## Who needs it and why
Small hospital laboratories and clinics buy from our distributors' catalogue. They need a benchtop automated coagulation analyzer that runs clotting tests unattended. We expect to sell 150 a year.

## What it must do
- Measure four channels optically at 405 nm, and run 100 PT tests an hour.
- Hold 24 blood tubes, 13 mm in diameter and 75 or 100 mm long. Read their barcodes and sample through closed caps. Allow 44 N at the needle for piercing.
- Hold 21 reagents, mostly in 22.5 mm vials: 13 at 37 °C, six at 15 °C and two at room temperature.
- Keep the reaction at 37 ±1 °C in rooms of 18 to 28 °C.
- Store cuvettes for 160 tests. Our disposable block has four wells at 9 mm pitch, is 12 x 40 x 10 mm, and has a notch 3 mm wide and 2.5 mm deep in the middle of each long side.
- Rinse all of the needle that has passed a cap. Carry 1 l of rinse and room for more waste than that.

## Where it stands
- Bench space 1,000 mm wide, 600 mm deep and 700 mm high. Space in front and to the right may be used for loading.
- At most 55 kg, for two people to lift.
- 230 V, 300 W.
- Nine-pin RS-232 port; printout on 57 mm paper.

## Safety and care
- IEC 61010-1.
- A stop key cuts motor power without software.
- Top surfaces bear a hand leaning with 100 N.
- Spills where cuvettes are measured can be wiped up using only a screwdriver.

## Cost
- Build cost under €7,000.
- Tooling under €40,000 in total.

**Design reasoning**

## Four demands that shape the machine

- **Reach.** One needle must serve 24 tubes, 21 reagents, the cuvettes and a rinse place.
- **Force.** Piercing puts 44 N on the end of an overhanging arm.
- **Time.** 100 tests an hour leave 36 s each.
- **Tooling.** €40,000 over 150 machines a year rules out large moulds.

Positions below are from the bench under the deck's left front corner: x right, y back, z up.

## Choosing the layout

| Choice | Taken | Alternative | Why it loses |
|---|---|---|---|
| Needle's path | Three straight axes | One swinging arm | It reaches a single circle. Samples and reagents would need turntables too |
| Cuvette store | Upright stack feeding a six-station rotor | Flat tray | 40 blocks cover 40 × 12 × 40 = 19,200 mm² and need a gripper; the stack stands on 480 mm² |
| Z motor | At the beam's rear | On the head | 380 g would more than double a head of about 300 g |
| Large covers | Vacuum formed | Injection moulded | Moulds 750 to 840 mm long would use up the tooling money |

The tubes stand in two straight racks of 12 that slide out to the right. The reagents lie in an arc round the rotor and in two blocks beside it; the two at room temperature stand in the blocks' housing. The needle covers 363 x 150 mm. It travels 130 mm down, all of it used only at the wash well.

## Piercing a cap on an overhanging arm

At the front rack the needle is 338 − 141 = 197 mm ahead of the X rail. The moment is 44 × 0.197 = 8.7 N m. Even if one block takes it all, its ball rows, about 15 mm apart, see 580 N. Size 15 blocks carry thousands.

The beam is a 10 mm aluminium plate with a spine 37.5 mm wide. From its saddle to the front rack is 177 mm, so on its own it lifts 44 × 177³ / (3 × 69,000 × 3,125) = 0.38 mm.

The cross member under the rail gives more. It is 8 mm thick, 109 mm wide and spans 607 mm between the uprights. Without the rail's help it bends by 44 × 607³ / (48 × 69,000 × 4,650) = 0.6 mm. Its twist adds (44 × 230 / 2) × 303 / (26,000 × 18,600) × 230 = 0.7 mm at the needle. Beam and cross member each tilt by about 0.0032 rad, so at the cap, 177 mm lower, the tip moves 0.0064 × 177 = 1.1 mm forward. A tube 13 mm wide should tolerate that, but how far the tip shifts has to be tested.

A rack is cut into the needle's 8 mm rod. Its pinion slides on a 4 mm square shaft and runs in bearings in the head, so tooth forces stay off the long shaft. On the way up, a stripper foot holds the tube down. With the needle raised, its tip stands 0.8 mm inside the foot's eye.

## What each drive needs and gets

I take 2.5 kg for the moving arm. At 10 m/s² it needs 25 N, and it reaches 800 mm/s in 32 mm. The belts are allowed 60 N at peak.

| Axis | Needed | Available at standstill |
|---|---|---|
| X | 60 N × 7.64 mm = 0.46 N m | Size 23: 1.1 N m × 2/4.2 A = 0.52 |
| Y | 60 N × 5.09 mm = 0.31 N m | Size 17: 0.45 N m × 1.5/2 A = 0.34 |
| Z | 80 N at peak × 6.25 mm = 0.50 N m | Size 17: 0.59 N m |
| Rotor | 0.9 N m / 3.75 = 0.24 N m | Size 17: 0.26 N m |
| Feed | 10 N | 30 N |
| Syringe | 80 N | 120 N |
| Valve | 0.06 N m | 0.12 N m |

The last three rows show working loads. The margins on X, Y, Z and the rotor are thin at peak. Torque at full speed has still to be measured.

## Cuvettes from stack to light

The tower is an aluminium extrusion with the magazine in its section. A rib in the magazine runs in the blocks' notches and keeps them level. An acetal slide carries the lowest block 25 mm to a rotor pocket. Four lasers read across the track, and used blocks drop through its floor into a bin.

Each laser sits with 9 mm of barrel in a 4.03 mm bore, reamed in line with its photodiode. The 0.03 mm of play allows 0.03/9 rad, or 0.2°, of tilt.

The rotor is two halves, each on two dowels under one screw. Turned away from the tower, a half lifts out and the track can be wiped.

## Heat, and the heater that the needle lacks

A foil heater lies under the track, and cartridge heaters warm two of the reagent blocks. A Peltier element cools six vials. The needle stays bare and thin so that it can pierce. Strokes to and fro in the vial warm it first. I estimate that the reaction still starts near 35.3 °C, below the limit. The needle must get a heater above the length that pierces, and the dose must wait there first; its temperature and the time this takes have to be tested.

## Rinsing what passed the cap

A 4.6 mm piston with a 30 mm stroke moves 0.5 ml. At most 81 mm of needle passes a cap. The wash well's 4 mm bore surrounds that length, and the gap holds π/4 × (4² − 2.5²) × 81 = 0.62 ml, so two strokes fill it.

## Materials and processes at 150 a year

| Pieces | Material | Process | What it asks of the shape |
|---|---|---|---|
| Deck, wall; tub, rear housing | ABS; ABS V0 | Vacuum forming, routing | Draft of 3° or more, round edges |
| Drawer fronts | ABS | Milling | Stepped contours |
| Base plate, uprights, station plate | Steel S235 | Laser, tapping | Flat plates |
| Bulkhead, drawer pans, brackets | Steel DC01 | Laser, bending where needed | Plain bends |
| Cross member, beam, head, rotor, optics ring, reagent blocks | Aluminium 6061-T6 | Milling | Cutter radii in pockets |
| Tower | Aluminium 6063-T6 | Extrusion | One constant section |
| Racks, rack bed, slide | Acetal | Milling | Slots open to the cutter |
| Small housings, belt clamps | PA12 | Powder sintering | No tools, so hooks and ribs are free |
| Rod; needle and its collar | Stainless 303; 316 | Turning, rack cutting; tube cutting, turning | Coaxial bores |

ABS 4 mm thick weighs 4.2 kg/m²; 1 mm steel weighs 7.9.

Motors, rails, belts, bearings, syringe, valve, supply, printer, display, barcode reader and drawer slides are bought.

## Power, cables and the stop key

A 350 W supply feeds 24 V to the motor board and the control board. Their 348 W at full rating is over the limit, so the control board must cut the three 40 W heaters while the motors peak: 348 − 3 × 40 = 228 W. The model has their switches, but not this pause. It would leave 300 − 228 = 72 W for the supply's losses and the heater that the needle still needs. A steel bulkhead separates mains from the front covers; the tub and rear housing are V0. The connector panel and base plate are earthed.

A 26-core flat cable rolls in a loop behind the slot and feeds the beam. The liquid line loops from the valve into the hollow rod. The stop key has its own contact, which drops the relays in the drivers' supply with no processor in that path. The drain pump is still on the control board's own supply and runs on after a stop. It must take its 24 V from behind those relays too, through the cable that links the boards. Whether the fans, which sit behind grilles and cool boards and reagents, and the printer may run on is a question for the buyer; if not, the 24 V fans and the cooler need a relay of their own on that key, with a second contact for the printer's 5 V.

## Building and servicing it

1. Uprights go on the base plate, then the drawers, rack bed and station plate.
2. The rotor, optics, feeder and reagent blocks follow, then the bulkhead with its boards.
3. The X axis, beam and syringe pump go on.
4. The tub, wall and tower are fitted, then the head and guards.
5. The deck slides in from the front with the drawers open, and comes off the same way. The rear is closed last.

Waste and used cuvettes sit in two drawers with 240 mm of travel.

## Check against the brief

| Target | Result | Verdict |
|---|---|---|
| 1,000 x 600 x 700 mm | About 880 x 475 x 600, over canister and tube loop; racks need more space at the right | Met without the needle's cover; its height when open to be checked |
| 55 kg | About 50 kg | To be tested on a scale |
| Four channels at 405 nm | Four lasers and photodiodes | Fitted; readings through the cuvettes to be tested |
| 100 PT an hour | Two washes of two strokes, 3 s each, take 12 of 36 s | To be tested |
| 24 tubes, barcodes | 2 × 12 places; reading as the racks slide in | Places met; reading to be tested |
| 44 N piercing | 0.59 N m / 6.25 mm = 94 N at rest | Motor force met at rest; piercing to be tested |
| 21 reagents | 13 + 6 + 2 places | Places met; temperatures to be tested |
| Reaction at 37 ±1 °C | Starts near 35.3 °C | Missed |
| 160 tests | 412 mm over the feeder's floor holds 40 blocks of 10 mm | Met |
| Rinse and waste | 1 l and 1.4 l; the drain pump stops at 1.2 l | Capacity met; carry-over to be tested |
| 230 V, 300 W | Board ratings add up to 14.5 A × 24 V = 348 W; with the heaters paused 228 W, before the supply's losses | Missed until the control board pauses them; then to be tested, with the needle's heater |
| RS-232, 57 mm paper | Both fitted | Met |
| IEC 61010-1 | Earth, V0 tub and rear housing, guard frame, needle shield | Missed while hands can reach the needle; the rest to be tested |
| Stop key | Hard-wired relays cut the seven axis motors; drain pump, fans and printer run on | Axes to be tested; missed for pump, fans and printer |
| 100 N on top surfaces | Deck edges carried by a bar and a wall | To be tested |
| Wiping up spills | Two screws free the rotor; they take a 2 mm hexagon screwdriver | Met |
| €7,000; €40,000 tooling | Formed covers, sintered housings, laser-cut frame | Not costed; parts, assembly and tools must be priced before release |

I accept these weak spots:

- The front rack must be read before the rear one goes in, and a rack that is moved loses its barcodes.
- No sensor watches the stack. An empty pocket shows only at the blank reading, before anything is pipetted.

One I can't accept: the front stays open for loading, so hands can still reach under the guard frame, where the needle can stab them. A clear hinged cover must close off the needle's space, with a switch that drops the stop key's relays. It adds weight and must stay under 700 mm when it swings open; how soon the arm stops has to be tested.

Open points that hold up its release and aren't yet in the model that follows: the cover, the needle's heater, the pause of the other heaters, the drain pump's feed from behind the relays, and the buyer's answer on fans and printer with the relay that it may call for.

design.py (build123d, millimetres) builds the pieces and their assembly, and ends with product, the parts list, where each made piece names the folder of its shop programs. Its other words: bodies: what moves as one, the first standing still; joins: how the copies of a body hold; joints: a tree, each at 0 in the pose drawn; stops: copies that meet at the end of a range; couples: gears, screws, belts and cables; followers: pushed along until they touch; cables: drawn only; order: each copy with the way it comes from, and how far; show: about six seconds of the product at work; yearly: how many are made in a year; spec: the ratings, loads, sizes and flows of such a product; drives: what moves each axis; tools: tool points with their payload. Part 1 of 6:

FILE: design.py
"""Helena a four-channel coagulation analyzer with an XYZ pipetting arm, a cuvette rotor and a syringe pump."""
import math
from collections import namedtuple
from functools import cache

from build123d import *


UP, DOWN, RIGHT, LEFT, BACK, FORE = (0, 0, 1), (0, 0, -1), (1, 0, 0), (-1, 0, 0), (0, 1, 0), (0, -1, 0)
CLEAR = {2.5: 2.9, 3: 3.4, 4: 4.5, 5: 5.5}  # clearance holes by thread
EDGE_BREAK = 0.3  # chamfer on the cut edges of the guard frame, the beam cover and the connector panel


def grid(us, vs):
    return [(u, v) for u in us for v in vs]


def square(pitch, at=(0, 0)):
    return grid((at[0] - pitch / 2, at[0] + pitch / 2), (at[1] - pitch / 2, at[1] + pitch / 2))


def polar(r, angle, at=(0, 0)):
    return at[0] + r * math.cos(math.radians(angle)), at[1] + r * math.sin(math.radians(angle))


def row(middle, pitch, count):
    return [middle + (k - (count - 1) / 2) * pitch for k in range(count)]


def mid(pair):
    return (pair[0] + pair[1]) / 2


def span(pair):
    return pair[1] - pair[0]


def about(middle, width):
    return middle - width / 2, middle + width / 2


# ---- Covers. Their origin lies on the bench, under the deck's front left corner.
SKIN, DRAFT = 4, 3  # wall and draft of the formed covers
EDGE_R, DECK_EDGE_R, CREASE_R = 8, 6, 4  # their radii
THINNING = 0.85  # of the sheet, on an edge
DECK_W, DECK_FRONT_Z, DECK_Z, DECK_LEVEL_Y, DECK_REAR_Y = 760, 125, 142, 272, 339  # the deck rises toward the rear, then runs level
DECK_SLOPE = (DECK_Z - DECK_FRONT_Z) / DECK_LEVEL_Y
BOW = 18  # how far the middle of the front stands out
SKIRT_Z, LIP_Z, LIP_Y = 76, 104, 22
BAND_X, BAND_RISE, BAND_OUT = (161, 261), 3, 5  # the raised band that carries the display
KEYPAD_AT, KEYPAD = (78, 62), (136, 94)
DISPLAY_AT, DISPLAY = (211, 66), (66, 68)
DECK_LEG_D, FRONT_LEG_Y, FRONT_LEGS_X, REAR_LEGS = 12, 55, (24, 273, 737), [(60, 296), (404, 292)]
DECK_LUG, DECK_SCREW_Z = (16, 8, 88), 96  # width, thickness and foot; the screws are reached through the open drawers
FOOT_H, FEET = 10, [(60, 62), (700, 62), (70, 405), (700, 405)]
TUB_X, TUB_Y, TUB_TOP, TUB_STEP_Z = (5, 755), 25, 80, 42
TUB_TAIL_X, TUB_TAIL_Y, TUB_WAIST_Y = 32, 442, 326
WALL_X, WALL_Z, WALL_RIM_Y, WALL_DRAFT = (14, 855), (26, 507), 344, 6
WALL_Y, WALL_LEAN, WALL_R = 272, 3, 6500  # its bowed front at deck height, leaning back
BAY_X, BAY_TOP, BAY_Y = (179, 701), 408, 312  # floor of the recess in which the arm works
SLOT_X, SLOT_Z = (247, 699), (346, 406)
LEDGE_X, LEDGE_Z = 372, 178
FLUTES_X, FLUTE_W, FLUTE_Z, FLUTE_DEPTH = row(468, 36, 12), 4, 188, 1.5
BOSS_H, WALL_BOSSES, TOWER_TIES = 12, grid((480, 680), (200, 305)), [(213, 195), (213, 245)]  # x, z
TUBE_BUSH_AT, NAME_PLATE_AT, NAME_PLATE = (804, 435), (770, 453), (62, 22)
HOUSING_X, HOUSING_Z, HOUSING_Y = (19, 836), (44, 482), (340, 450)
FLANGE_X, FLANGE_Z = 849, 498  # the housing's flange closes the back of the wall
NICHE_X, NICHE_Z, NICHE_Y = 762, 372, 378  # room for the rinse canister
VENT_X, VENT_TOP, VENTS_X, VENT_ENDS, VENT_DEPTH = (264, 684), 492, row(474, 35, 11), (445, 495), 28
WINDOW_X, WINDOW_Z = (150, 715), (96, 180)  # over the connector panel
TUBE_EXIT = (362, 418)  # y, z
SCREEN_X, SCREEN_Z, SCREEN_T, SCREEN_BAR = (140, 720), (325, 415), 1.5, (8, 16)  # the black screen behind the arm's slot
SCREEN_Y, SCREEN_SCREWS = HOUSING_Y[1] - SKIN - SCREEN_BAR[0], grid(row(435, 113, 5), (358,))
HOOD_X, HOOD_Z, HOOD_SCREWS = 190, 412, [(50, 398), (160, 398)]
PRINTER_AT, PRINTER_Z, PRINTER_SCREWS = (88, 394), 482, [(-45, 0), (45, 0)]
TRAY_X, TRAY_Z, TRAY_SCREWS = (765, 842), (46, 68), [(782, 78), (808, 78)]
HOLDER_X, HOLDER_Y, HOLDER_D, CLIPS_X = (486, 714), 309, 10, (518, 678)
DRAWER_TIERS = [(103, 79, 0), (79, 37, 4), (37, 17, 9)]  # top, bottom, set back
DRAWER_BACK_Y, PILLAR_Z = 21, 12
GRIP_Z, GRIP_DEPTH, GRIP_R, LEFT_GRIP_X, WIDE_GRIP_X = (63, DRAWER_TIERS[0][1]), 8, 20, (98, 175), (484, 541)
FINGERS_X, FINGERS_TOP, GRIP_LIP, FRONT_POCKET = ((94, 135), (480, 545)), 92, 5, 12  # fingers hook up behind the top tier's lip

# ---- Chassis
BASE_Z, BASE_X, BASE_Y, BASE_TAIL = (FOOT_H + SKIN, FOOT_H + SKIN + 6), (19, 741), (39, 312), (46, 428)
BASE_TOP = BASE_Z[1]
UPRIGHTS_X, UPRIGHT_T, UPRIGHT_Y = (124, 731), 8, (330, HOUSING_Y[1] - SKIN)
FRAME_X = (UPRIGHTS_X[0] - UPRIGHT_T / 2, UPRIGHTS_X[1] + UPRIGHT_T / 2)
UPRIGHT_BOLTS_Y = (345, 398)
SHELF_Y, SHELF_Z, DOWEL_Y = (317, 426), (327, 335), mid(UPRIGHT_BOLTS_Y)
BULKHEAD_Y, BULKHEAD_Z, BULKHEAD_BOLTS_Z = (BAY_Y + SKIN + BOSS_H, UPRIGHT_Y[0]), (45, 321), (60, 185, 296)
PANEL_Y, PANEL_Z, PANEL_BOLTS_Z = (UPRIGHT_Y[1] - 4, UPRIGHT_Y[1]), (86, 190), (100, 176)
HOUSING_BOLTS_Z = (220, 310)
SUPPLY_AT, SUPPLY_HOLES = (595, 108), grid((-75, 75), (-25, 25))
INLET_AT, SERIAL_AT, EXHAUST_AT, EARTH_AT, BASE_EARTH_AT = (680, 138), (330, 120), (200, 138), (630, 160), (560, 400)
FAN, FAN_H, FAN_PITCH, FAN_BORE = 60, 25, 50, 58
SERIAL_PITCH, SERIAL_SHELL, SERIAL_CUTOUT = 25, (19.3, 10.7), (20.5, 11.4)  # D-sub 9, IEC 60807-3
PCB_T, PCB_LIFT = 1.6, 6
MOTOR_BOARD_AT, MOTOR_BOARD = (355, 255), (200, 110)
CONTROL_BOARD_AT, CONTROL_BOARD = (355, 125), (200, 110)
OPTICS_BOARD_AT, OPTICS_BOARD = (190, 95), (80, 56)
LEVEL_BOARD_AT, LEVEL_BOARD = (-23.5, 150), (76, 22)
PLUGS = {  # where each board takes its cables
    "motor": {**{name: (u, -46) for name, u in zip(("x", "feed", "rotor", "valve", "syringe"), row(-27, 27, 5))}, "ribbon": (64, -44), "24 V": (75.5, 46), "0 V": (80.5, 46),
              **{name: (u, 46) for name, u in zip(("feed home", "x home", "x encoder", "rotor home", "link", "syringe home"), row(-25, 20, 6))}},
    "control": {**{name: (u, 46) for name, u in zip(("ring heater", "ring probe", "arc heater", "arc probe", "warm heater", "warm probe", "stirrers", "cooler", "cold probe", "cooler fan", "drain pump"), row(0, 16, 11))},
                **{name: (u, -46) for name, u in (("printer", -80), ("keypad", -56), ("display", -29), ("serial", -13), ("link", 5), ("optics", 31), ("reader", 55), ("24 V", 75.5), ("0 V", 80.5))},
                "exhaust fan": (-92, 20), "waste level": (92, 24), "canister": (92, 10), "front rack": (-86, -20), "rear rack": (-86, -31)},
    "optics": {"link": (0, 22), "lasers": (-34, 0), "photodiodes": (34, 0)},
    "level": {"link": (24, -3), "probe": (-24, -3)},
}
CHANNEL_PLUGS = row(0, 8, 4)
PANS_X, PANS_REAR_Y, PAN_Z, PAN_FRONT_Z, PAN_T = ((42, 246), (300, 718)), (219, 116), (22, 76), 96, 1
FRONT_SCREWS_X, FRONT_SCREWS_Z = ((55, 150), (175, 232), (314, 440, 704)), (57, 69)  # left front, pillar, wide front
SLIDE_Y, SLIDE_Z, SLIDE_T, SLIDE_L, DRAWER_TRAVEL = 24, 36, 10, 280, 240  # the whole bin comes out in front of the deck
SLIDE_INNER_HOLES, SLIDE_OUTER_HOLES, SLIDE_HOLE_Z, BRACKET_FOOT_HOLE = (20, 75), (75, 260), 7, -9
WASTE_CAP_AT, WASTE_NECK_Z, SPOUT_Z = (330, 92), 80, (101.5, 104.5)
PAN_FLOOR, WASTE_X, WASTE_Y, WASTE_PLAY = PAN_Z[0] + PAN_T, (304, 624), (26.5, 114.5), 0.5  # the waste canister stands between the pan's left and rear walls, a stop and the box
BOX_X, BOX_Y, BOX_H, BOX_SCREWS = (WASTE_X[1] + 2 * WASTE_PLAY, 714), (27, PANS_REAR_Y[1] - PAN_T), 68, grid((645, 695), (38,))
WASTE_KEY = (12, 10)  # a toe on the box lies under a step of the canister, which so goes in one way round only
DECK_BAR_Y, DECK_BAR_Z, DECK_BAR_SCREW_Z = FRONT_LEG_Y + DECK_LEG_D / 2, 100, 112
RACK_WALL_X, RACK_WALL_T, RACK_WALL_SCREWS = (429, 716), 2, grid((490, 530, 680), (55,))  # the first two screws also hold the waste's sensors

# ---- Cuvette station and reagents
STATION_Z, STATION_POSTS = (BASE_TOP + 60, BASE_TOP + 64), [(140, 306), (262, 306), (306, 150), (412, 165), (440, 306), (690, 306), (690, 203)]
STATION_TOP = STATION_Z[1]
ROTOR_AT, PIT_R, ROTOR_R, ROTOR_Z = (297, 232), 80, 78, (114.5, 118.5)
POCKETS, POCKET_AT, CUVETTE, CUVETTE_WELLS, LEAD_IN = 6, (-60, 14), (12, 40, 10), row(0, 9, 4), 1
CUVETTE_NOTCH, STACK_RIB = (2.5, 3), (2.3, 2.2)  # depth and width; a rib in the magazine runs in a notch between a block's middle wells
ROTOR_SEAM, ROTOR_GAP, ROTOR_PILOT = 17, 0.2, 10  # the rotor's halves meet between two pockets; each sits on two dowels under one screw
ROTOR_PINS, ROTOR_SCREWS = [polar(10, middle + a) for middle in (90, 270) for a in (-55, 55)], [polar(10.5, a) for a in (90, 270)]
HUB_SCREWS = [polar(18, a) for a in (60, 180, 300)]
HUB_Z, HUB_D, HUB_FLANGE = (STATION_Z[0], STATION_Z[0] + 21), 28, 4
TRACK_Z, TRACK_R, TRACK_WAY, TRACK_FLOOR, TRACK_WALL, TRACK_FLAT = (STATION_TOP + 15, 126), (46, 89), (51, 77), 108, 114, 83
TRACK_POSTS, TRACK_SENSOR = [polar(83, a) for a in (140, 165)] + [polar(64, a) for a in (50, 300)], polar(64, -13)  # the probe sits under the light paths
FOIL_R, FOIL_ANGLES, FOIL_T, FOIL_FUSE = (69, 79), (-78, 188), 0.5, (8, 3)  # the heater runs under the whole track, from the drop round to the tower
TRACK_HEATER = polar(mid(FOIL_R), 100)  # its thermal fuse and its leads
LASER_X, LASER_D, LASER_L, LASER_SEAT = 32, 4, 9, 4.03
LIGHT_Z, LIGHTS_Y, DROP_ANGLE = TRACK_FLOOR + 2.5, [y - POCKET_AT[1] for y in CUVETTE_WELLS], 360 / POCKETS  # used blocks drop while the rotor stands
SPOT_FACES_X, SPOT_FACE_W = (41, 46, 49.5), 11  # flats in the track's inner wall, on which the drill enters the three front lasers' bores square
CHUTE_SCREWS, CHUTE_BEND_X, CHUTE_Y, CHUTE_SLOPE = [(-8, -56), (-8, -68)], -19, (-74, -22), 32
ROTOR_BELT_C, ROTOR_BELT_Z, ROTOR_MOTOR_Z = 60.4, 73.5, STATION_Z[0] - 20
TOWER_AT, TOWER_R, TOWER_DEPTH, TOWER_Z, TOWER_WALL = (213, 171), 33, 129, (134, 531), 3
TOWER_FLUTES, TOWER_PINS, TOWER_CAP = row(47, 9.5, 9), [(-25, 34), (-25, 114)], 5
STACK_AT, STACK_BAY = (212, ROTOR_AT[1] + POCKET_AT[1]), 52  # the magazine, and the width of its loading bay
FEED_STROKE = ROTOR_AT[0] + POCKET_AT[0] - STACK_AT[0]
TOWER_BASE_X = (170, ROTOR_AT[0] + POCKET_AT[0] - CUVETTE[0] / 2 - 0.8)  # its floor carries a block right up to the rotor's pocket
TOWER_BASE_Y, TOWER_BASE_Z, FEED_FLOOR = (185, 300), (STATION_TOP + 35, TOWER_Z[0]), 123.5
TOWER_POSTS, PUSHER_W, PUSHER_TAIL_X, PUSHER_TAIL_W = [(177, 193), (177, 293), (204, 293)], 48, (160, 168), 20
FEED_X, FEED_Z, FEED_FOOT_SCREWS = 146, 118, [(160, STACK_AT[1] - 9), (160, STACK_AT[1] + 9)]
ARC_R, ARC_ANGLES, ARC_PLATE_R, WELL_D = 109, [12 - 18 * k for k in range(6)], (85, 126), 23
ARC_WELLS = [polar(ARC_R, a) for a in ARC_ANGLES]
AMBER_AT, AMBER_D, AMBER_FLOOR = polar(148, -45.5), 13, 4
ARC_POSTS, ARC_HEATER, ARC_SENSOR = [polar(ARC_R, a) for a in (3, -33, -69)], polar(131, -45.5), polar(ARC_R, -15)
BLOCK_Z, ARC_TOP, BLOCK, WELL_FLOOR = (STATION_TOP + 10, 130), 126, (102, 76), 16  # a vial 40 high stands 10 over the blue plates
COIL_D, COIL_H, COIL_SEAT = 22, 21, WELL_FLOOR - 3
WARM_AT, COLD_AT, BLOCK_WELLS, BIG_WELL_D = (486, 235), (592, 235), grid(row(0, 34, 3), (-19.5, 19.5)), 30
BLOCK_SCREWS, BLOCK_SEAT, BLOCK_HEATER, BLOCK_SENSOR = [(-19, 0), (19, 0)], 10, (0, 0), (40, 0)
WASH_AT, WASH_D, WASH_H, WASH_CUP = (654, 239), 20, 55, (16, 2.5)
WASH_BORE, WASH_NECK, WASH_THREAD, WASH_TAIL, WASH_PORT = 4, 9.6, (-12, -3), -42, 9  # 0.7 ml of rinse rises 82 up the needle
ROOM_WELLS = [((670, 258), 24), ((670, 216), 30)]
REAGENT_X, REAGENT_Y, REAGENT_EARS = (429, 702), (192, 279), [(470, 287), (660, 287)]
SINK, SINK_FINS, SINK_SCREWS, PELTIER, GASKET_T = (100, 70, 6), (9, 8, 30), grid((-44, 44), (0,)), (30, 4), 6
READER_X, READER_SLIT_X, READER_EARS, READER_SCREWS = (703, DECK_W - 1), 735, [(714, 287), (736, 287)], [(722, 202), (722, 213)]
READER_AT, READER_TILT, READER_W, READER_HOLES = (728, 227, 119), 20, 34, [(8, -2), (32, -2)]  # its fan of 60 degrees covers z 110 to 175 on the rear rack's tubes
RACK_SLOT_X, RACK_SLOT_Y, RACKS_Y, RACK_X, RACK_W, RACK_Z = 428, (123, 191), (141, 173), (434, 750), 29, (60, 128)
TUBES_X, TUBE_D, RACK_TRAVEL = row(562, 19.5, 12), 13.5, 320
TUBE_FLOOR, RISER_H, BARCODE_Z = 73, 25, 104  # a capped tube 100 long, or one 75 long on its riser, ends 3 under the stripper's foot
PLASMA_Z = TUBE_FLOOR + RISER_H  # the needle dips no deeper, 81 past the cap
RIB_X, RIB_OFFSET, RIB_STEM, RIB_HEAD, RIB_PLAY = (452, RACK_X[1]), 4, (4, 3), (8, 3), 0.3  # an off-centre T holds each rack down and keys it
DETENT_AT, DIMPLE_D, BALL_D, BALL_STROKE = (10, -7), 2.8, 3, 0.9  # from the rack's nose
BED_Z, BED_POSTS = (BASE_TOP + 30, 66), grid((470, 700), [y + DETENT_AT[1] for y in RACKS_Y])
RACK_MAGNET, RACK_MAGNET_SEAT, RACK_MAGNET_AT = (6, 3), 5.9, (-5, 7)  # in each rack's nose, y and z; a Hall switch sees that the rack is home
DRAIN_PUMP_AT = (346, 166)  # ahead of the bulkhead, with its head behind the wide drawer, where its tube is changed
DRIP_X, DRIP_Y, DRIP_Z = about(DRAIN_PUMP_AT[0], 64), (122, 186), (BASE_TOP, BASE_TOP + 14)
DRIP_OUTLET_AT, DRIP_OUTLET_D = (DRAIN_PUMP_AT[0], 134), 10

# ---- Arm. Its pieces have x = 0 on the probe's axis and z = 0 on the X carriages.
PROBE_X, PROBE_Y, ARM_Z = 580, 241, SHELF_Z[1] + 16
X_LIMITS, Y_LIMITS, Z_TRAVEL = (310, 673), (112, 262), 130
X_RAIL_Y, X_BLOCKS, X_BELT_Y, X_BELT_Z, X_PULLEYS = 338, (-52, -8), 395, ARM_Z - 4.5, (200, 712)
Y_RAIL_X, Y_BELT_X, Y_BELT_Z, Y_PULLEYS = -31, -50, 15.5, (90, 342)
BEAM_T, SPINE_X, BEAM_Y, SADDLE_X, SADDLE_Y = 10, (-58.5, -21), (79, 398), (-80, 15), 318
COVER_X, COVER_Y, COVER_T, COVER_Z = (-60, 15), (71, 313), 1.5, 50
COVER_SCREWS, COVER_SIDE_SCREW, NOSE_SCREWS, GUARD_SCREWS = [(-14, 75), (Y_BELT_X, 281)], (300, 5), [(-42, 5), (-24.5, 5)], [(-24, 18), (4, 18)]
Y_MOTOR_POSTS, Y_PLATE_Z, RIBBON_PLUG_AT = [(-76, 324), (-76, 352), (-25, 338)], (30, 33), (-88, 366.5)
RIBBON_CORES, RIBBON_PITCH = 26, 1.27
RIBBON_W = round(RIBBON_CORES * RIBBON_PITCH)
Z_PLATE_Y, Z_PLATE_SCREWS = (365, 373), [(-19, 369), (0, 369)]
HEAD_X, HEAD_Z, HEAD_L, WING_X, WING_Z, BEARING_FLANGE = (-19.5, 11), (5, 47), 28, -54, (20, 25.5), 0.8
MODULE, PINION_TEETH, SQUARE = 0.5, 25, 4
ROD_D, ROD_Z, RACK_TEETH_Z = 7.96, (-21, 184), (20, 170)
PINION_AT = (MODULE - ROD_D / 2 - MODULE * PINION_TEETH / 2, 32)  # x, z
BUSH_D, BUSH_H, BUSH_SEAT_D, BUSH_SEAT_H = 13, 11, 10.5, 7
CHUCK_D, CHUCK_Z, CHUCK_THREAD, MAGNET = 15, (-31, HEAD_Z[0] - BUSH_H), (8, 1.25), (10, 15, 3)  # round, so it may stop at any angle
ROD_SHOULDER, ROD_BORE, LINE_D = CHUCK_Z[1] + 0.5, 3, 1.6
SEAT_D, SEAT_ANGLE, FERRULE_D, FERRULE_NOSE = 4.6, 60, 4.8, 2.2  # the cone in the rod's end swages a flangeless ferrule onto the line
COLLAR_D, COLLAR_Z, COLLAR_STEM_Z, COLLAR_BORE = 6.6, (-25, -23), -38.5, 0.8
NEEDLE_D, NEEDLE_BORE, NEEDLE_Z = 2.5, 1.5, (-168, -28)  # with its point in a stopper it buckles at 380 N
POINT_L, POINT_ANGLE, POINT_SPIGOT, POINT_PORT_D, POINT_PORT_Z = 8, 40, 1.5, 0.6, 2.4  # a closed point with side ports cuts no core
GROOVE_Z, GROOVE_DEPTH = (2, 90), 0.2  # vents the pierced tube
THIN_NUTS, PROBE_TAG_T, PROBE_TAG_L = {5: (8, 2.5), 6: (10, 3), 12: (18, 6)}, 0.8, 14  # ISO 4035: across flats, height
PROBE_TAG_Z = CHUCK_Z[0] - THIN_NUTS[5][1] - PROBE_TAG_T  # between two nuts, which face it forward once the chuck is tight
STRIPPER_W, STRIPPER_T, STRIPPER_SCREWS, STRIPPER_HOLES = 22, 2, [(0, 9), (0, 17)], row(-87, 20, 6)
STRIPPER_FOOT, STRIPPER_EYE = PROBE_TAG_Z - THIN_NUTS[5][1] - Z_TRAVEL - STRIPPER_T, 7  # the wet needle passes 2 clear of the foot
SHIELD_X, SHIELD_Y, SHIELD_T = (-38, 18), 68, 3
SHIELD_SIDE_SCREW, SHIELD_BLOCK_Y = (232, 0), 228  # the screw passes under the guard frame
FRAME_GUARD_X, FRAME_GUARD_Y, FRAME_GUARD_Z, FRAME_GUARD_T = (239, 698), 60, (357, 400), 4
GUARD_TOWER_SCREW, GUARD_POST_SCREWS, GUARD_POST_BOLTS = (211, 378), [(327, 367), (327, 390)], [(705, 324), (705, 346)]

# ---- Syringe pump. Its pieces have their origin on the syringe's axis in x, on the frame's front in y, and on the bench.
PUMP_AT, PUMP_X, PUMP_Z, PUMP_FACE, PUMP_T = (770, 305), (-28, 40), (272, 406), 8, 3
SYRINGE_Y, VALVE_Z, PUMP_STROKE, PLUNGER_ARM_Z = -27, 381, 30, (305, 313)
PISTON_D, BARREL_D, PORT_DEPTH = 4.6, 7.5, 6  # 500 ul a stroke
PUMP_FACE_SCREWS, VALVE_SCREWS = [(22, 397), (-14, 285)], [(-11, 378), (11, 378)]
LEAD_Y, LEAD_Z, PUMP_RAIL_X, PUMP_BLOCK_Z, PUMP_BOLTS = 29, 246, 29, 317, grid((352, 368), (268, 306))

# ---- Bought units
Motor = namedtuple("Motor", "side length pitch thread pilot shaft reach encoder")
X_MOTOR = Motor(56.4, 56, 47.14, 5, 38.1, 8, 21, 12)  # NEMA 23
Y_MOTOR = Motor(42.3, 40, 31, 3, 22, 5, 24, 12)  # NEMA 17
Z_MOTOR = Y_MOTOR._replace(length=48)
ROTOR_MOTOR = Y_MOTOR._replace(length=34, encoder=0)
LEAD_MOTOR = ROTOR_MOTOR._replace(shaft=8, reach=100)
VALVE_MOTOR = Motor(28, 51, 23, 2.5, 22, 5, 20, 0)  # NEMA 11
FEED_MOTOR = VALVE_MOTOR._replace(length=45)
MOTOR_HOLE = {2.5: 2.5, 3: 4.5, 5: 5}  # its depth, by thread
Rail = namedtuple("Rail", "w h pitch top gap block_w block_l along across")
RAIL_15 = Rail(15, 10, 40, 16, 4, 32, 42, 20, 25)  # MGN15C
RAIL_9 = Rail(9, 6.5, 20, 10, 2, 20, 40, 16, 15)  # MGN9H
X_OVERRUN = 5
X_RAIL = (X_LIMITS[0] + X_BLOCKS[0] - RAIL_15.block_l / 2 - X_OVERRUN, X_LIMITS[1] + X_BLOCKS[1] + RAIL_15.block_l / 2 + X_OVERRUN)
Y_RAIL = (Y_LIMITS[0] - RAIL_9.block_l / 2, Y_LIMITS[1] + RAIL_9.block_l / 2)
PUMP_RAIL = (PUMP_BLOCK_Z - PUMP_STROKE - 25, PUMP_BLOCK_Z + 25)
X_RAIL_HOLES = [(x, X_RAIL_Y) for x in row(mid(X_RAIL), RAIL_15.pitch, 11)]
Y_RAIL_HOLES = [(Y_RAIL_X, y) for y in row(mid(Y_RAIL), RAIL_9.pitch, 9)]
PUMP_RAIL_HOLES = [(PUMP_RAIL_X, z) for z in row(mid(PUMP_RAIL), RAIL_9.pitch, 4)]
X_BLOCK_HOLES = [p for x in X_BLOCKS for p in grid(about(x, RAIL_15.along), about(X_RAIL_Y, RAIL_15.across))]
Y_BLOCK_HOLES = grid(about(Y_RAIL_X, RAIL_9.across), about(0, RAIL_9.along))
PUMP_BLOCK_HOLES = grid(about(PUMP_RAIL_X, RAIL_9.across), about(PUMP_BLOCK_Z, RAIL_9.along))
X_RAIL_DOWELS = grid(about(mid(X_RAIL), 360), (X_RAIL_Y - RAIL_15.w / 2 - 2,))  # the rail is laid against them
BUFFER_D, X_BUFFER = 10, (12, 10)
HUB_SEAT, NOSE_SEAT, ROTOR_JOURNAL = 21.99, 8.99, 7.98  # M7 seats for 608 and 684 bearings; the rotor's shaft slides in and is bonded
PINION_SEAT, PINION_JOURNAL = 14.02, 7.98  # MF148 bearings, bonded in the head and on the pinion
# The X buffers are struck end on, and stop the arm from 800 mm/s within 2
X_BUFFERS = [(X_LIMITS[0] + SADDLE_X[0] - X_BUFFER[1], 333, ARM_Z + BEAM_T / 2), (FRAME_GUARD_X[1], 346, ARM_Z + BEAM_T / 2)]
STOP_BLOCK_X, STOP_BLOCK_W = (X_BUFFERS[0][0] - 14, X_BUFFERS[0][0]), 26
STOP_BLOCK_BOLTS = grid((mid(STOP_BLOCK_X),), about(X_BUFFERS[0][1], 14))
Y_BUFFERS = [(Y_RAIL_X, Y_RAIL[0] - BUFFER_D / 2), (Y_RAIL_X, Y_RAIL[1] + BUFFER_D / 2)]
BELT_PITCH, BELT_W, BELT_BACK, BELT_LAND, BELT_TOOTH = 2, 6, 0.38, 0.25, 0.7  # GT2
X_TEETH, Y_TEETH, ROTOR_TEETH = 24, 16, 60
CLAMP_HOLES = [(-7, 4.7), (7, 4.7)]
X_CLAMP_AT = (-55, X_BELT_Y - X_TEETH / math.pi)
Y_CLAMP_X = Y_BELT_X + Y_TEETH / math.pi
X_CLAMP_HOLES = [(X_CLAMP_AT[0] + u, X_CLAMP_AT[1] + v) for u, v in CLAMP_HOLES]
Y_CLAMP_HOLES = [(Y_CLAMP_X - v, u) for u, v in CLAMP_HOLES]
# Reflective sensors see the X belt's white clamp and the bright Y flag, and a Hall switch the chuck's magnet, about 5 before their stops
X_SENSOR_AT, Y_SENSOR_AT, Z_SENSOR_AT = (237, X_BELT_Y - 3), (Y_RAIL_X, 310), (0, -22)
SENSOR_EYE, SENSOR_LUG, Y_SENSOR_LIFT, FLAG_SCREWS = 11, 4, 8, grid((Y_RAIL_X,), (-5, 5))
RACK_SENSORS_AT = [(y + RACK_MAGNET_AT[0], RACK_Z[0] + RACK_MAGNET_AT[1] - SENSOR_EYE) for y in RACKS_Y]
# Steel flags break the beams of three fork sensors: a finger on the rotor's shaft, a dowel in the pusher's tail and one in the pump's carriage
FORK_GAP, FORK_BEAM, FORK_LIFTS = (SENSOR_LUG, 10), 15, {"rotor": 12, "feed": 25, "syringe": 8}
ROTOR_SENSOR_AT, FEED_SENSOR_AT, PUMP_SENSOR_AT = (ROTOR_AT[0], ROTOR_AT[1] + 43), (163, STACK_AT[1] + 30), (-18.5, 336.5)
FLAG_T, FLAG_PIN_DEPTH = 1, 5
FEED_PIN_AT = (mid(PUSHER_TAIL_X), STACK_AT[1] + PUSHER_TAIL_W / 2, STATION_TOP + FORK_LIFTS["feed"] + mid(FORK_GAP))
PUMP_PIN_AT = (-13, PUMP_T + FORK_LIFTS["syringe"] + mid(FORK_GAP), 323)


# ---- Features that many pieces share
def level(z):
    """A sketch plane seen from above: x, y."""
    return Plane.XY.offset(z)


def front(y):
    """A sketch plane seen from the front: x, z. It extrudes toward -y."""
    return Plane.XZ.offset(-y)


def side(x):
    """A sketch plane seen from the right: y, z. It extrudes toward +x."""
    return Plane.YZ.offset(x)


def at_z(points, z):
    return [(x, y, z) for x, y in points]


def at_y(points, y):
    return [(x, y, z) for x, z in points]


def at_x(points, x):
    return [(x, y, z) for y, z in points]


def shifted(points, by):
    return [(u + by[0], v + by[1]) for u, v in points]


def facing(points, way):
    """A place at each point, with its z axis along way."""
    return [Plane(p, x_dir=BACK if way[0] else RIGHT, z_dir=way).location for p in points]


def rect(u, v, r=0, mode=Mode.ADD):
    """A rectangle of the open sketch, between two pairs of sizes."""
    with Locations((mid(u), mid(v))):
        RectangleRounded(abs(span(u)), abs(span(v)), r, mode=mode) if r else Rectangle(abs(span(u)), abs(span(v)), mode=mode)


def circles(points, d, mode=Mode.ADD):
    with Locations(*points):
        Circle(d / 2, mode=mode)


def slots(points, length, width, angle=0, mode=Mode.SUBTRACT):
    with Locations(*points):
        SlotOverall(length, width, angle, mode=mode)


def corner(sketch, point, r):
    fillet(sketch.vertices().sort_by_distance((*point, 0))[0], r)


def block(x, y, z, mode=Mode.ADD):
    with Locations((mid(x), mid(y), mid(z))):
        Box(abs(span(x)), abs(span(y)), abs(span(z)), mode=mode)


def posts(points, way, d, height, mode=Mode.ADD):
    with Locations(*facing(points, way)):
        Cylinder(d / 2, height, align=(Align.CENTER, Align.CENTER, Align.MIN), mode=mode)


def holes(points, way, d, depth):
    """Holes drilled along way. One at a thread's major diameter is tapped."""
    posts(points, way, d, depth, Mode.SUBTRACT)


def pointed_holes(points, way, d, depth):
    """Blind holes that end in the drill's point."""
    holes(points, way, d, depth)
    with Locations(*[place * Pos(0, 0, depth) for place in facing(points, way)]):
        Cone(d / 2, 0, 0.3 * d, align=(Align.CENTER, Align.CENTER, Align.MIN), mode=Mode.SUBTRACT)


def counterbores(points, way, thread, depth, sunk):
    holes(points, way, CLEAR[thread], depth)
    holes(points, way, {3: 6.5, 4: 8, 5: 10}[thread], sunk)


def countersinks(points, way, thread, depth):
    """For ISO 10642 heads."""
    holes(points, way, CLEAR[thread], depth)
    with Locations(*facing(points, way)):
        Cone(1.12 * thread, 0, 1.12 * thread, align=(Align.CENTER, Align.CENTER, Align.MIN), mode=Mode.SUBTRACT)


def lead_ins(points, way, d, size=0.4):
    """Chamfers the mouths of bores."""
    with Locations(*facing(points, way)):
        Cone(d / 2 + size, 0, d / 2 + size, align=(Align.CENTER, Align.CENTER, Align.MIN), mode=Mode.SUBTRACT)


def ribbed(d, count, z, width):
    """Flutes round a cap of diameter d, between two heights."""
    holes(at_z([polar(d / 2 + width / 5, 360 * (k + 0.5) / count) for k in range(count)], z[0]), UP, width, span(z))


def spun(profile):
    """Revolves a profile of (diameter, z) about the z axis."""
    with BuildSketch(Plane.XZ) as half:
        Polygon(*[(d / 2, z) for d, z in profile], align=None)
    revolve(half.sketch, Axis.Z)


def strip(path, t, r):
    """The section of a bent sheet that lies on the left of path, with the inside radius r."""
    ways = [(Vector(b) - Vector(a)).normalized() for a, b in zip(path, path[1:])]
    turns = list(zip([ways[0], *ways], [*ways, ways[-1]]))
    twins = [tuple(Vector(p) + Vector(UP).cross(a + b) * t / (1 + a.dot(b)))[:2] for p, (a, b) in zip(path, turns)]
    with BuildSketch() as section:
        Polygon(*path, *twins[::-1], align=None)
        for p, q, (a, b) in list(zip(path, twins, turns))[1:-1]:
            for point, radius in zip((p, q) if a.cross(b).Z > 0 else (q, p), (r + t, r)):
                corner(section, point, radius)
    return section.sketch


def deck_z(y):
    return DECK_FRONT_Z + DECK_SLOPE * y


def deck_underside(y):
    return deck_z(y) - SKIN * math.hypot(1, DECK_SLOPE)


def on_deck(x, y, lift=0):
    """A sketch plane on the deck's slope."""
    return Plane((x, y, deck_z(y)), RIGHT, (0, -DECK_SLOPE, 1)).offset(lift)


def bow_y(x, back=0):
    """The bowed front at x, set back by so much."""
    r = (DECK_W**2 / 4 + BOW**2) / (2 * BOW)
    return r - BOW - math.sqrt((r - back) ** 2 - (x - DECK_W / 2) ** 2)


def bowed(x, rear, back=0, r=0):
    """A plan between two x, with the bowed front."""
    with BuildSketch() as plan:
        with BuildLine():
            ThreePointArc(*[(v, bow_y(v, back)) for v in (x[0], mid(x), x[1])])
            Polyline((x[1], bow_y(x[1], back)), (x[1], rear), (x[0], rear), (x[0], bow_y(x[0], back)))
        make_face()
        if r:
            fillet(plan.vertices().sort_by(Axis.Y)[:2], r)
    return plan.sketch


def off_rim(part, plane):
    """All edges of a body but those of its open face."""
    return [e for e in part.edges() if abs(plane.to_local_coords(e.center()).Z) > 0.01]


def creases(part):
    """The sharp hollow edges of a body."""

    def is_hollow(edge):
        a, b = [f for f in part.faces() if any(edge.is_same(e) for e in f.edges())]
        point = edge.position_at(0.5)
        across = a.normal_at(point) - b.normal_at(point)
        return across.length > 0.1 and part.is_inside(point + across.normalized() * 0.2)

    return [e for e in part.edges() if e.length > 0.01 and is_hollow(e)]


def board_holes(size, at=(0, 0)):
    return grid(about(at[0], size[0] - 10), about(at[1], size[1] - 10))


def grille(at):
    """Slots over the whole of a fan's bore, too narrow for a finger"""
    with BuildSketch() as cut:
        for u, length in zip(row(0, 11, 5), (34, 53, FAN_BORE, 53, 34)):
            slots([(at[0] + u, at[1])], length, 8, 90, Mode.ADD)
    return cut.sketch


# ---- Formed covers. Each *_body(w) is the outside for w = 0, and the forming tool for w = SKIN; past runs it on beyond the rim.
def deck_pad(x, rear, out, rise, r, w=0, past=0):
    rim, inset = level(SKIRT_Z - past), w - past * math.tan(math.radians(DRAFT))
    with BuildPart() as pad:
        extrude(rim * bowed((x[0] + inset, x[1] - inset), rear - inset, inset - out), amount=80 + past, taper=DRAFT)
        split(bisect_by=on_deck(0, 0, rise - w), keep=Keep.BOTTOM)
        split(bisect_by=level(DECK_Z + rise - w), keep=Keep.BOTTOM)
        fillet(off_rim(pad.part, rim), r - w)
    return pad.part


@cache
def deck_body(w, past=0):
    return deck_pad((-1, DECK_W + 1), DECK_REAR_Y, 1.5, 0, DECK_EDGE_R, w, past)


def deck_openings(under_band=True):
    with BuildSketch() as cut:
        if under_band:  # clears the tower's base
            rect((TOWER_BASE_X[0] - 2, TOWER_AT[0]), (TOWER_BASE_Y[0] - 6, DECK_REAR_Y), 9)
        circles([ROTOR_AT], 2 * PIT_R)
        circles([TOWER_AT], 2 * TOWER_R + 2)
        rect(about(TOWER_AT[0], 2 * TOWER_R + 2), (TOWER_AT[1], DECK_REAR_Y))
        rect((TOWER_AT[0], LEDGE_X - 2), (ROTOR_AT[1] + 20, DECK_REAR_Y), 9)
        rect((TUB_TAIL_X - 4, DECK_W + 30), (BAY_Y - 6, DECK_REAR_Y + 30), 9)
        rect((RACK_SLOT_X, DECK_W + 30), (RACK_SLOT_Y[0], DECK_REAR_Y + 30), 9)
    return cut.sketch


def deck_ports():
    with BuildSketch() as cut:
        circles(shifted(ARC_WELLS, ROTOR_AT), WELL_D + 1)
        circles(shifted([AMBER_AT], ROTOR_AT), AMBER_D + 1)
        rect(about(DISPLAY_AT[0], DISPLAY[0] + 1), about(DISPLAY_AT[1], DISPLAY[1] + 1), 2.5)
        slots([(KEYPAD_AT[0], KEYPAD_AT[1] + 36)], 24, 6, mode=Mode.ADD)  # for the keypad's tail
    return cut.sketch


def trim_deck(openings):
    for cut in (openings, deck_ports()):
        extrude(cut, amount=200, mode=Mode.SUBTRACT)
    block((-20, DECK_W + 20), (-40, LIP_Y), (0, LIP_Z), Mode.SUBTRACT)


def make_deck():
    with BuildPart() as deck:
        add(deck_body(0))
        add(deck_body(SKIN), mode=Mode.SUBTRACT)
        trim_deck(deck_openings())
    return deck.part


def make_display_band():  # a piece of its own, glued on the deck
    with BuildPart() as band:
        add(deck_pad((BAND_X[0] - 2, BAND_X[1] + 2), BAY_Y - 10, 1.5 + BAND_OUT, BAND_RISE, 2.5))
        add(deck_body(0), mode=Mode.SUBTRACT)
        trim_deck(deck_openings(under_band=False))
    return band.part


def under_deck(y, z):
    """The deck's underside, for a piece whose origin lies at y and z."""
    return Plane((0, 0, deck_z(y) - z), RIGHT, (0, -DECK_SLOPE, 1)).offset(-SKIN)


def make_front_deck_leg():
    with BuildPart() as leg:
        posts([(0, 0, 0)], UP, DECK_LEG_D, DECK_Z)
        split(bisect_by=under_deck(FRONT_LEG_Y, BASE_TOP), keep=Keep.BOTTOM)
        holes([(0, 0, 0)], UP, 4, 14)
        holes([(0, -DECK_LEG_D / 2, z - BASE_TOP) for z in (DECK_SCREW_Z, DECK_BAR_SCREW_Z)], BACK, 4, DECK_LEG_D)
    return leg.part


LUG_Y = FRONT_LEG_Y - (DECK_LEG_D + DECK_LUG[1]) / 2


def make_deck_lug():  # glued under the deck's slope
    w, t, foot = DECK_LUG
    with BuildPart() as lug:
        block(about(0, w), about(0, t), (0, DECK_Z - foot))
        split(bisect_by=under_deck(LUG_Y, foot), keep=Keep.BOTTOM)
        holes([(0, -t / 2, DECK_SCREW_Z - foot)], BACK, CLEAR[4], t)
    return lug.part


def make_rear_deck_leg():
    with BuildPart() as leg:
        posts([(0, 0, 0)], UP, DECK_LEG_D, DECK_Z - SKIN - BASE_TOP)
        holes([(0, 0, 0)], UP, 4, 14)
    return leg.part


DECK_BAR_SCREWS = grid(FRONT_LEGS_X[1:], (DECK_BAR_SCREW_Z,))


def make_deck_bar():  # carries the deck over the wide drawer, and the drain's spout
    y, t, top, (x, spout_y) = DECK_BAR_Y, span(SPOUT_Z), deck_underside(DECK_BAR_Y), WASTE_CAP_AT
    with BuildPart() as bar:
        with BuildSketch(front(y + t)):
            rect((FRONT_LEGS_X[1] - 8, FRONT_LEGS_X[2] + 8), (DECK_BAR_Z, top), 2)
            rect(about(x, 32), (DECK_BAR_Z, SPOUT_Z[1] + t + 1), mode=Mode.SUBTRACT)
            circles(DECK_BAR_SCREWS, CLEAR[4], Mode.SUBTRACT)
        extrude(amount=t)
        extrude(side(x) * strip([(y, top), (y, SPOUT_Z[0]), (spout_y + 10, SPOUT_Z[0])], t, t), amount=12, both=True)
        holes(at_z([WASTE_CAP_AT], SPOUT_Z[0]), UP, 6.4, t)
    return bar.part


def make_rack_wall():  # stands on the base plate and carries the deck's edge along the racks
    y, flange = RACK_SLOT_Y[0] + 1, 16
    with BuildPart() as wall:
        extrude(side(RACK_WALL_X[0]) * strip([(y, BASE_TOP), (y, deck_underside(y)), (y - flange, deck_underside(y - flange))], RACK_WALL_T, RACK_WALL_T), amount=span(RACK_WALL_X))
        holes(at_y(RACK_WALL_SCREWS, y), FORE, CLEAR[3], RACK_WALL_T)
    return wall.part


def tub_tier(bottom, back, w, past):
    inset = back + w - past * math.tan(math.radians(DRAFT))
    x0, x1, y0, waist = TUB_X[0] + inset, TUB_X[1] - inset, TUB_Y + inset, (TUB_TAIL_X + inset, TUB_WAIST_Y - inset)
    with BuildPart() as tier:
        with BuildSketch(level(TUB_TOP + past)) as plan:
            rect((x0, x1), (y0, waist[1]))
            rect((waist[0], x1), (y0, TUB_TAIL_Y - inset))
            fillet(plan.vertices().sort_by_distance((*waist, 0))[1:], 18 - inset)
            corner(plan, waist, 4 + inset)
        extrude(amount=bottom + w - TUB_TOP - past, taper=DRAFT)
        fillet(tier.edges().group_by(Axis.Z)[0], EDGE_R - w)
    return tier.part


@cache
def tub_body(w, past=0):
    with BuildPart() as body:
        add(tub_tier(TUB_STEP_Z, 0, w, past))
        add(tub_tier(FOOT_H, 2, w, past))
    return body.part


TUB_MOUTH = ((22, DECK_W - 22), (0, 50), (BASE_TOP, TUB_TOP))  # for the drawers
TUB_NOTCH = ((DECK_W - 30, DECK_W + 20), RACK_SLOT_Y, (BASE_Z[0] + 2, TUB_TOP))  # for the racks
TUB_RELIEF = ((-2, TUB_TAIL_X - 3), (15, TUB_WAIST_Y + 14), (SKIRT_Z - 0.5, TUB_TOP))  # lets the deck's skirt slide forward


def make_tub():
    with BuildPart() as tub:
        add(tub_body(0))
        add(tub_body(SKIN), mode=Mode.SUBTRACT)
        for cut in (TUB_MOUTH, TUB_NOTCH, TUB_RELIEF):
            block(*cut, Mode.SUBTRACT)
        extrude(grille(COLD_AT), amount=BASE_TOP, mode=Mode.SUBTRACT)
        holes(at_z(FEET, FOOT_H), UP, CLEAR[4], SKIN)
        holes(at_z([DRIP_OUTLET_AT], FOOT_H), UP, DRIP_OUTLET_D + 2, SKIN)
    return tub.part


def wall_y(x, z):
    """The wall's front face."""
    return WALL_Y + (x - DECK_W / 2) ** 2 / (2 * WALL_R) + (z - DECK_Z) * math.tan(math.radians(WALL_LEAN))


def wall_face(w):
    """What lies behind the wall's bowed, leaning front."""
    with BuildPart() as behind:
        with BuildSketch(Plane((0, WALL_Y, DECK_Z), RIGHT, (0, math.tan(math.radians(WALL_LEAN)), 1)).offset(-200)):
            circles([(DECK_W / 2, WALL_R)], 2 * (WALL_R - w))
            rect((-100, 1000), (-10, 200), mode=Mode.INTERSECT)
        extrude(amount=700)
    return behind.part


def wall_bay(w):
    """The recess, with the ledge in its lower right corner. Each side has its own slope."""
    sides = [(DECK_Z - 30, -1, 6), (LEDGE_X, 1, 8), (LEDGE_Z, -1, 20), (BAY_X[1], 1, 6), (BAY_TOP, 1, 16), (BAY_X[0], -1, 3)]
    bottom, end, ledge, right, top, left = [p + way * w * math.tan(math.radians(45 - a / 2)) for p, way, a in sides]
    floor, corners = front(BAY_Y + w), [(left, bottom), (end, bottom), (end, ledge), (right, ledge), (right, top), (left, top)]
    with BuildPart() as bay:
        with BuildSketch(floor):
            Polygon(*corners, align=None)
        extrude(amount=BAY_Y - WALL_Y + 12)
        for (a, b), (_, _, slope) in zip(zip(corners, corners[1:] + corners[:1]), sides):
            draft(bay.faces().filter_by(Axis.Y, reverse=True).sort_by_distance(floor.from_local_coords((Vector(a) + Vector(b)) / 2 + (0, 0, 20)))[0], floor, -slope)
        for point, r in zip(corners, (CREASE_R + 2 + w,) * 2 + (EDGE_R - w,) + (CREASE_R + 2 + w,) * 3):
            fillet(bay.edges().sort_by_distance(floor.from_local_coords((*point, 20)))[0], r)
        fillet(bay.edges().group_by(Axis.Y)[-1], CREASE_R + w)
    return bay.part


@cache
def wall_body(w, past=0):
    rim, inset = front(WALL_RIM_Y + past), w - past * math.tan(math.radians(WALL_DRAFT))
    with BuildPart() as body:
        with BuildSketch(rim):
            rect((WALL_X[0] + inset, WALL_X[1] - inset), (WALL_Z[0] + inset, WALL_Z[1] - inset))
        extrude(amount=90 + past, taper=WALL_DRAFT)
        fillet(body.edges().filter_by(lambda e: abs(e.tangent_at().Y) > 0.5), EDGE_R + 3 - w)
        add(wall_face(w), mode=Mode.INTERSECT)
        add(wall_bay(w), mode=Mode.SUBTRACT)
        face = body.faces().filter_by(GeomType.CYLINDER).sort_by(SortBy.AREA)[-1]
        fillet(face.edges(), EDGE_R - THINNING * w)
    return body.part


def wall_foot():
    """What is cut away where the wall stands on the deck."""
    with BuildSketch() as cut:
        rect((-20, DECK_W + 2.5), (SKIRT_Z - 8, DECK_Z + 0.5), 9)
        rect((-20, TUB_X[1] + 2), (-10, SKIRT_Z + 20))
        rect((BAND_X[0] - 8, BAY_X[0] + 30), (SKIRT_Z, DECK_Z + BAND_RISE + 0.5), 9)
    return cut.sketch


def wall_openings():
    with BuildSketch() as cut:
        rect(SLOT_X, SLOT_Z, 4.5)
        rect((PUMP_AT[0] + PUMP_X[0] - 1, PUMP_AT[0] + PUMP_X[1] + 1), (PUMP_Z[0] - 1, PUMP_Z[1] + 1), 4.5)
    return cut.sketch


TOWER_NOTCH = (about(TOWER_AT[0], 2 * TOWER_R + 2), (WALL_Y - 20, TOWER_AT[1] + TOWER_DEPTH + 1), (BAY_TOP - 20, WALL_Z[1] + 20))


def make_wall():
    with BuildPart() as wall:
        add(wall_body(0))
        add(wall_body(SKIN), mode=Mode.SUBTRACT)
        for cut in (wall_foot(), wall_openings()):
            extrude(front(WALL_RIM_Y + 1) * cut, amount=100, mode=Mode.SUBTRACT)
        block(*TOWER_NOTCH, Mode.SUBTRACT)
        with BuildSketch(front(BAY_Y + FLUTE_DEPTH)):
            slots([(x, mid((FLUTE_Z, SLOT_Z[0] + 10))) for x in FLUTES_X], SLOT_Z[0] + 10 - FLUTE_Z + FLUTE_W, FLUTE_W, 90, Mode.ADD)
        extrude(amount=FLUTE_DEPTH, mode=Mode.SUBTRACT)
        holes(at_y(TOWER_TIES, BAY_Y), BACK, CLEAR[4], SKIN)
        holes(at_y([TUBE_BUSH_AT], WALL_Y), BACK, 6.5, 50)
    return wall.part


def wall_boss(bore):  # glued to the wall
    with BuildPart() as boss:
        spun([(bore, 0), (20, 0), (20, BOSS_H - 0.5), (19, BOSS_H), (bore, BOSS_H)])
    return boss.part


def make_wall_boss():
    return wall_boss(4)


def make_wall_spacer():
    return wall_boss(CLEAR[4])


def housing_pad(corners, y, w):
    """corners: x, z and radius."""
    with BuildPart() as pad:
        with BuildSketch(front(HOUSING_Y[0])) as outline:
            Polygon(*[point[:2] for point in corners], align=None)
            for *point, r in corners:
                corner(outline, point, r)
            if w:
                offset(amount=-w)
        extrude(amount=HOUSING_Y[0] - y + w, taper=DRAFT)
        fillet(pad.edges().group_by(Axis.Y)[-1], EDGE_R - THINNING * w)
    return pad.part

@cache
def housing_body(w):
    (x0, x1), (z0, z1), (v0, v1), rise, r = HOUSING_X, HOUSING_Z, VENT_X, VENT_TOP - HOUSING_Z[1], 18
    with BuildPart() as body:
        add(housing_pad([(x0, z0, r), (NICHE_X, z0, r), (NICHE_X, NICHE_Z, 8), (x1, NICHE_Z, r), (x1, z1, r), (v1 + rise, z1, 6), (v1, VENT_TOP, r), (v0, VENT_TOP, r), (v0 - rise, z1, 6), (x0, z1, r)], HOUSING_Y[1], w))
        add(housing_pad([(NICHE_X - 60, z0 + 8, r), (x1 - 8, z0 + 8, r), (x1 - 8, NICHE_Z + 60, r), (NICHE_X - 60, NICHE_Z + 60, r)], NICHE_Y, w))  # covers the pump
        fillet(creases(body.part), CREASE_R + w)
    return body.part


@cache
def flanged_housing(w):
    with BuildPart() as body:
        block((0, FLANGE_X + 20), (HOUSING_Y[0] - 8, HOUSING_Y[0] + SKIN - w), (20, FLANGE_Z + 20))
        add(housing_body(w))
        fillet(creases(body.part), CREASE_R - 1 + w)
    return body.part


HOUSING_BOX = ((HOUSING_X[0], FLANGE_X), HOUSING_Y, (HOUSING_Z[0], FLANGE_Z))


def housing_notches():
    with BuildSketch() as cut:
        rect((-20, HOOD_X), (HOOD_Z, FLANGE_Z + 30), 11)
        rect((TUB_TAIL_X - 1, TUB_X[1] + 1), (10, TUB_TOP + 8), 11)
    return cut.sketch


def housing_vents():
    with BuildSketch() as cut:
        slots([(x, mid(VENT_ENDS)) for x in VENTS_X], span(VENT_ENDS) + 6, 6, 90, Mode.ADD)
    return cut.sketch


def housing_window():
    with BuildSketch() as cut:
        rect(WINDOW_X, WINDOW_Z, 5)
        circles(grid(UPRIGHTS_X, PANEL_BOLTS_Z), 10)  # clear the connector panel's screws
    return cut.sketch


def make_rear_housing():
    with BuildPart() as housing:
        add(flanged_housing(0))
        add(flanged_housing(SKIN), mode=Mode.SUBTRACT)
        block(*HOUSING_BOX, Mode.INTERSECT)
        extrude(front(HOUSING_Y[1]) * housing_notches(), amount=span(HOUSING_Y), mode=Mode.SUBTRACT)
        extrude(front(HOUSING_Y[1]) * housing_vents(), amount=VENT_DEPTH, mode=Mode.SUBTRACT)
        extrude(front(HOUSING_Y[1]) * housing_window(), amount=SKIN, mode=Mode.SUBTRACT)
        holes(at_y(grid(UPRIGHTS_X, HOUSING_BOLTS_Z) + HOOD_SCREWS, HOUSING_Y[1]), FORE, CLEAR[4], SKIN)
        holes(at_y(TRAY_SCREWS, NICHE_Y), FORE, CLEAR[4], SKIN)
        holes(at_x([TUBE_EXIT], HOUSING_X[1]), LEFT, 6.5, 10)
    return housing.part


def make_slot_screen():
    with BuildPart() as screen:
        with BuildSketch(front(SCREEN_Y)) as outline:
            rect(SCREEN_X, SCREEN_Z)
            rect((0, HOOD_X), (HOOD_SCREWS[1][1] - 12, HOUSING_Z[1]), mode=Mode.SUBTRACT)  # clears the hood's lug
            fillet(outline.vertices(), 3)
            circles(SCREEN_SCREWS, CLEAR[3], Mode.SUBTRACT)
        extrude(amount=SCREEN_T)
    return screen.part


def make_screen_bar():  # glued into the rear housing
    (first, z), (last, _), (t, w) = SCREEN_SCREWS[0], SCREEN_SCREWS[-1], SCREEN_BAR
    with BuildPart() as bar:
        block((first - w, last + w), (SCREEN_Y, SCREEN_Y + t), about(z, w))
        holes(at_y(SCREEN_SCREWS, SCREEN_Y), BACK, 3, t)
    return bar.part


def make_printer_hood():
    with BuildPart() as hood:
        add(flanged_housing(0))
        block(about(PRINTER_AT[0], 104), about(PRINTER_AT[1], 86), (PRINTER_Z - 6, PRINTER_Z))
        add(flanged_housing(SKIN), mode=Mode.SUBTRACT)
        block(*HOUSING_BOX, Mode.INTERSECT)
        with BuildSketch(front(HOUSING_Y[1] + 1)):
            rect((-20, HOOD_X - 1), (HOOD_Z + 1, FLANGE_Z + 30), 10)
        extrude(amount=span(HOUSING_Y) + 2, mode=Mode.INTERSECT)
        block(about(PRINTER_AT[0], 76.4), about(PRINTER_AT[1], 76.4), (PRINTER_Z - 20, PRINTER_Z), Mode.SUBTRACT)
        holes(at_z(shifted(PRINTER_SCREWS, PRINTER_AT), PRINTER_Z), DOWN, 2.3, 10)
        inside = HOUSING_Y[1] - SKIN
        for x, z in HOOD_SCREWS:  # lugs behind the housing's wall
            block(about(x, 18), (inside - 4, inside), (z - 8, HOOD_Z + 20))
            block(about(x, 18), (inside - 2, inside + 1), (HOOD_Z + 2, HOOD_Z + 20))
        holes(at_y(HOOD_SCREWS, inside), FORE, CLEAR[4], 4)
    return hood.part


def make_canister_tray():
    with BuildPart() as tray:
        with BuildSketch(level(TRAY_Z[0])):
            rect(TRAY_X, (NICHE_Y, HOUSING_Y[1] + 4), 12)
        extrude(amount=span(TRAY_Z))
        fillet(tray.edges().group_by(Axis.Z)[0], 6)
        with BuildSketch(level(TRAY_Z[0] + 4)):
            rect((TRAY_X[0] + 3, TRAY_X[1] - 3), (NICHE_Y + 7, HOUSING_Y[1] + 1), 9)
        extrude(amount=span(TRAY_Z), mode=Mode.SUBTRACT)
        block((TRAY_X[0] + 10, TRAY_X[1] - 26), (NICHE_Y, NICHE_Y + 4), (TRAY_Z[1] - 8, TRAY_SCREWS[0][1] + 10))
        holes(at_y(TRAY_SCREWS, NICHE_Y), BACK, CLEAR[4], 4)
    return tray.part


def make_tube_holder():
    with BuildPart() as tube:
        spun([(HOLDER_D - 2, 0), (HOLDER_D, 0), (HOLDER_D, span(HOLDER_X)), (HOLDER_D - 2, span(HOLDER_X))])
    return tube.part


def make_tube_bush():
    with BuildPart() as bush:
        spun([(3.6, -7), (6.4, -7), (6.4, 0), (10, 0), (10, 1.5), (8, 2.5), (3.6, 2.5)])
    return bush.part


def make_name_plate():
    with BuildPart() as plate:
        with BuildSketch():
            RectangleRounded(*NAME_PLATE, 1.5)
        extrude(amount=1)
    return plate.part


def arc_plate_sketch():
    with BuildSketch() as plate:
        Circle(ARC_PLATE_R[1])
        Circle(ARC_PLATE_R[0], mode=Mode.SUBTRACT)
        top = DECK_LEVEL_Y - ROTOR_AT[1] - 1
        Polygon((0, 0), polar(200, ARC_ANGLES[-1] + 5), (200, -200), (200, top), (0, top), align=None, mode=Mode.INTERSECT)
        circles(ARC_WELLS, WELL_D + 1, Mode.SUBTRACT)
    return plate.sketch


def make_arc_plate():
    with BuildPart() as plate:
        extrude(arc_plate_sketch(), amount=1)
    return plate.part


def make_amber_ring():
    with BuildPart() as ring:
        with BuildSketch():
            Circle(12)
            Circle(AMBER_D / 2 + 0.5, mode=Mode.SUBTRACT)
        extrude(amount=1)
    return ring.part


# ---- Drawers
def grip(x):
    """The plan of a recessed grip."""
    with BuildSketch() as plan:
        SlotCenterPoint((mid(x), mid([bow_y(v, DRAWER_TIERS[1][2] + GRIP_DEPTH - GRIP_R) for v in x])), (x[1], bow_y(x[1], DRAWER_TIERS[1][2] + GRIP_DEPTH - GRIP_R)), 2 * GRIP_R)
    return plan.sketch


def finger_room(k):
    """The pocket behind a grip's lip, and its depth from the back"""
    with BuildSketch() as pocket:
        rect(FINGERS_X[k], (GRIP_Z[0], FINGERS_TOP), 6.5)
    return pocket.sketch, DRAWER_BACK_Y - round(max(map(bow_y, FINGERS_X[k])) + GRIP_LIP)


def front_back(screws_x):
    """Pockets and tapped holes in the back of a drawer front."""
    with BuildSketch(front(DRAWER_BACK_Y)) as pockets:
        for a, b in zip(screws_x, screws_x[1:]):
            rect((a + 12, b - 12), (26, 95), 7)
    extrude(pockets.sketch, amount=FRONT_POCKET, mode=Mode.SUBTRACT)
    holes(at_y(grid(screws_x, FRONT_SCREWS_Z), DRAWER_BACK_Y), FORE, 4, 13)


def make_left_front():
    with BuildPart() as panel:
        for top, bottom, back in DRAWER_TIERS:
            extrude(level(bottom) * bowed((back, BAND_X[0]), DRAWER_BACK_Y, back, 2), amount=top - bottom)
        extrude(level(GRIP_Z[0]) * grip(LEFT_GRIP_X), amount=span(GRIP_Z), mode=Mode.SUBTRACT)
        front_back(FRONT_SCREWS_X[0])
        pocket, depth = finger_room(0)
        extrude(front(DRAWER_BACK_Y) * pocket, amount=depth, mode=Mode.SUBTRACT)
    return panel.part


def make_pillar_front():
    with BuildPart() as panel:
        extrude(level(PILLAR_Z) * bowed(BAND_X, DRAWER_BACK_Y, -BAND_OUT, 3), amount=DRAWER_TIERS[0][0] - PILLAR_Z)
        front_back(FRONT_SCREWS_X[1])
    return panel.part


def make_wide_front():
    with BuildPart() as panel:
        for top, bottom, back in DRAWER_TIERS:
            extrude(level(bottom) * bowed((BAND_X[1] + 1 + back, DECK_W - back), DRAWER_BACK_Y, back, 2), amount=top - bottom)
        extrude(level(GRIP_Z[0]) * grip(WIDE_GRIP_X), amount=span(GRIP_Z), mode=Mode.SUBTRACT)
        front_back(FRONT_SCREWS_X[2])
        pocket, depth = finger_room(1)
        extrude(front(DRAWER_BACK_Y) * pocket, amount=depth, mode=Mode.SUBTRACT)
    return panel.part
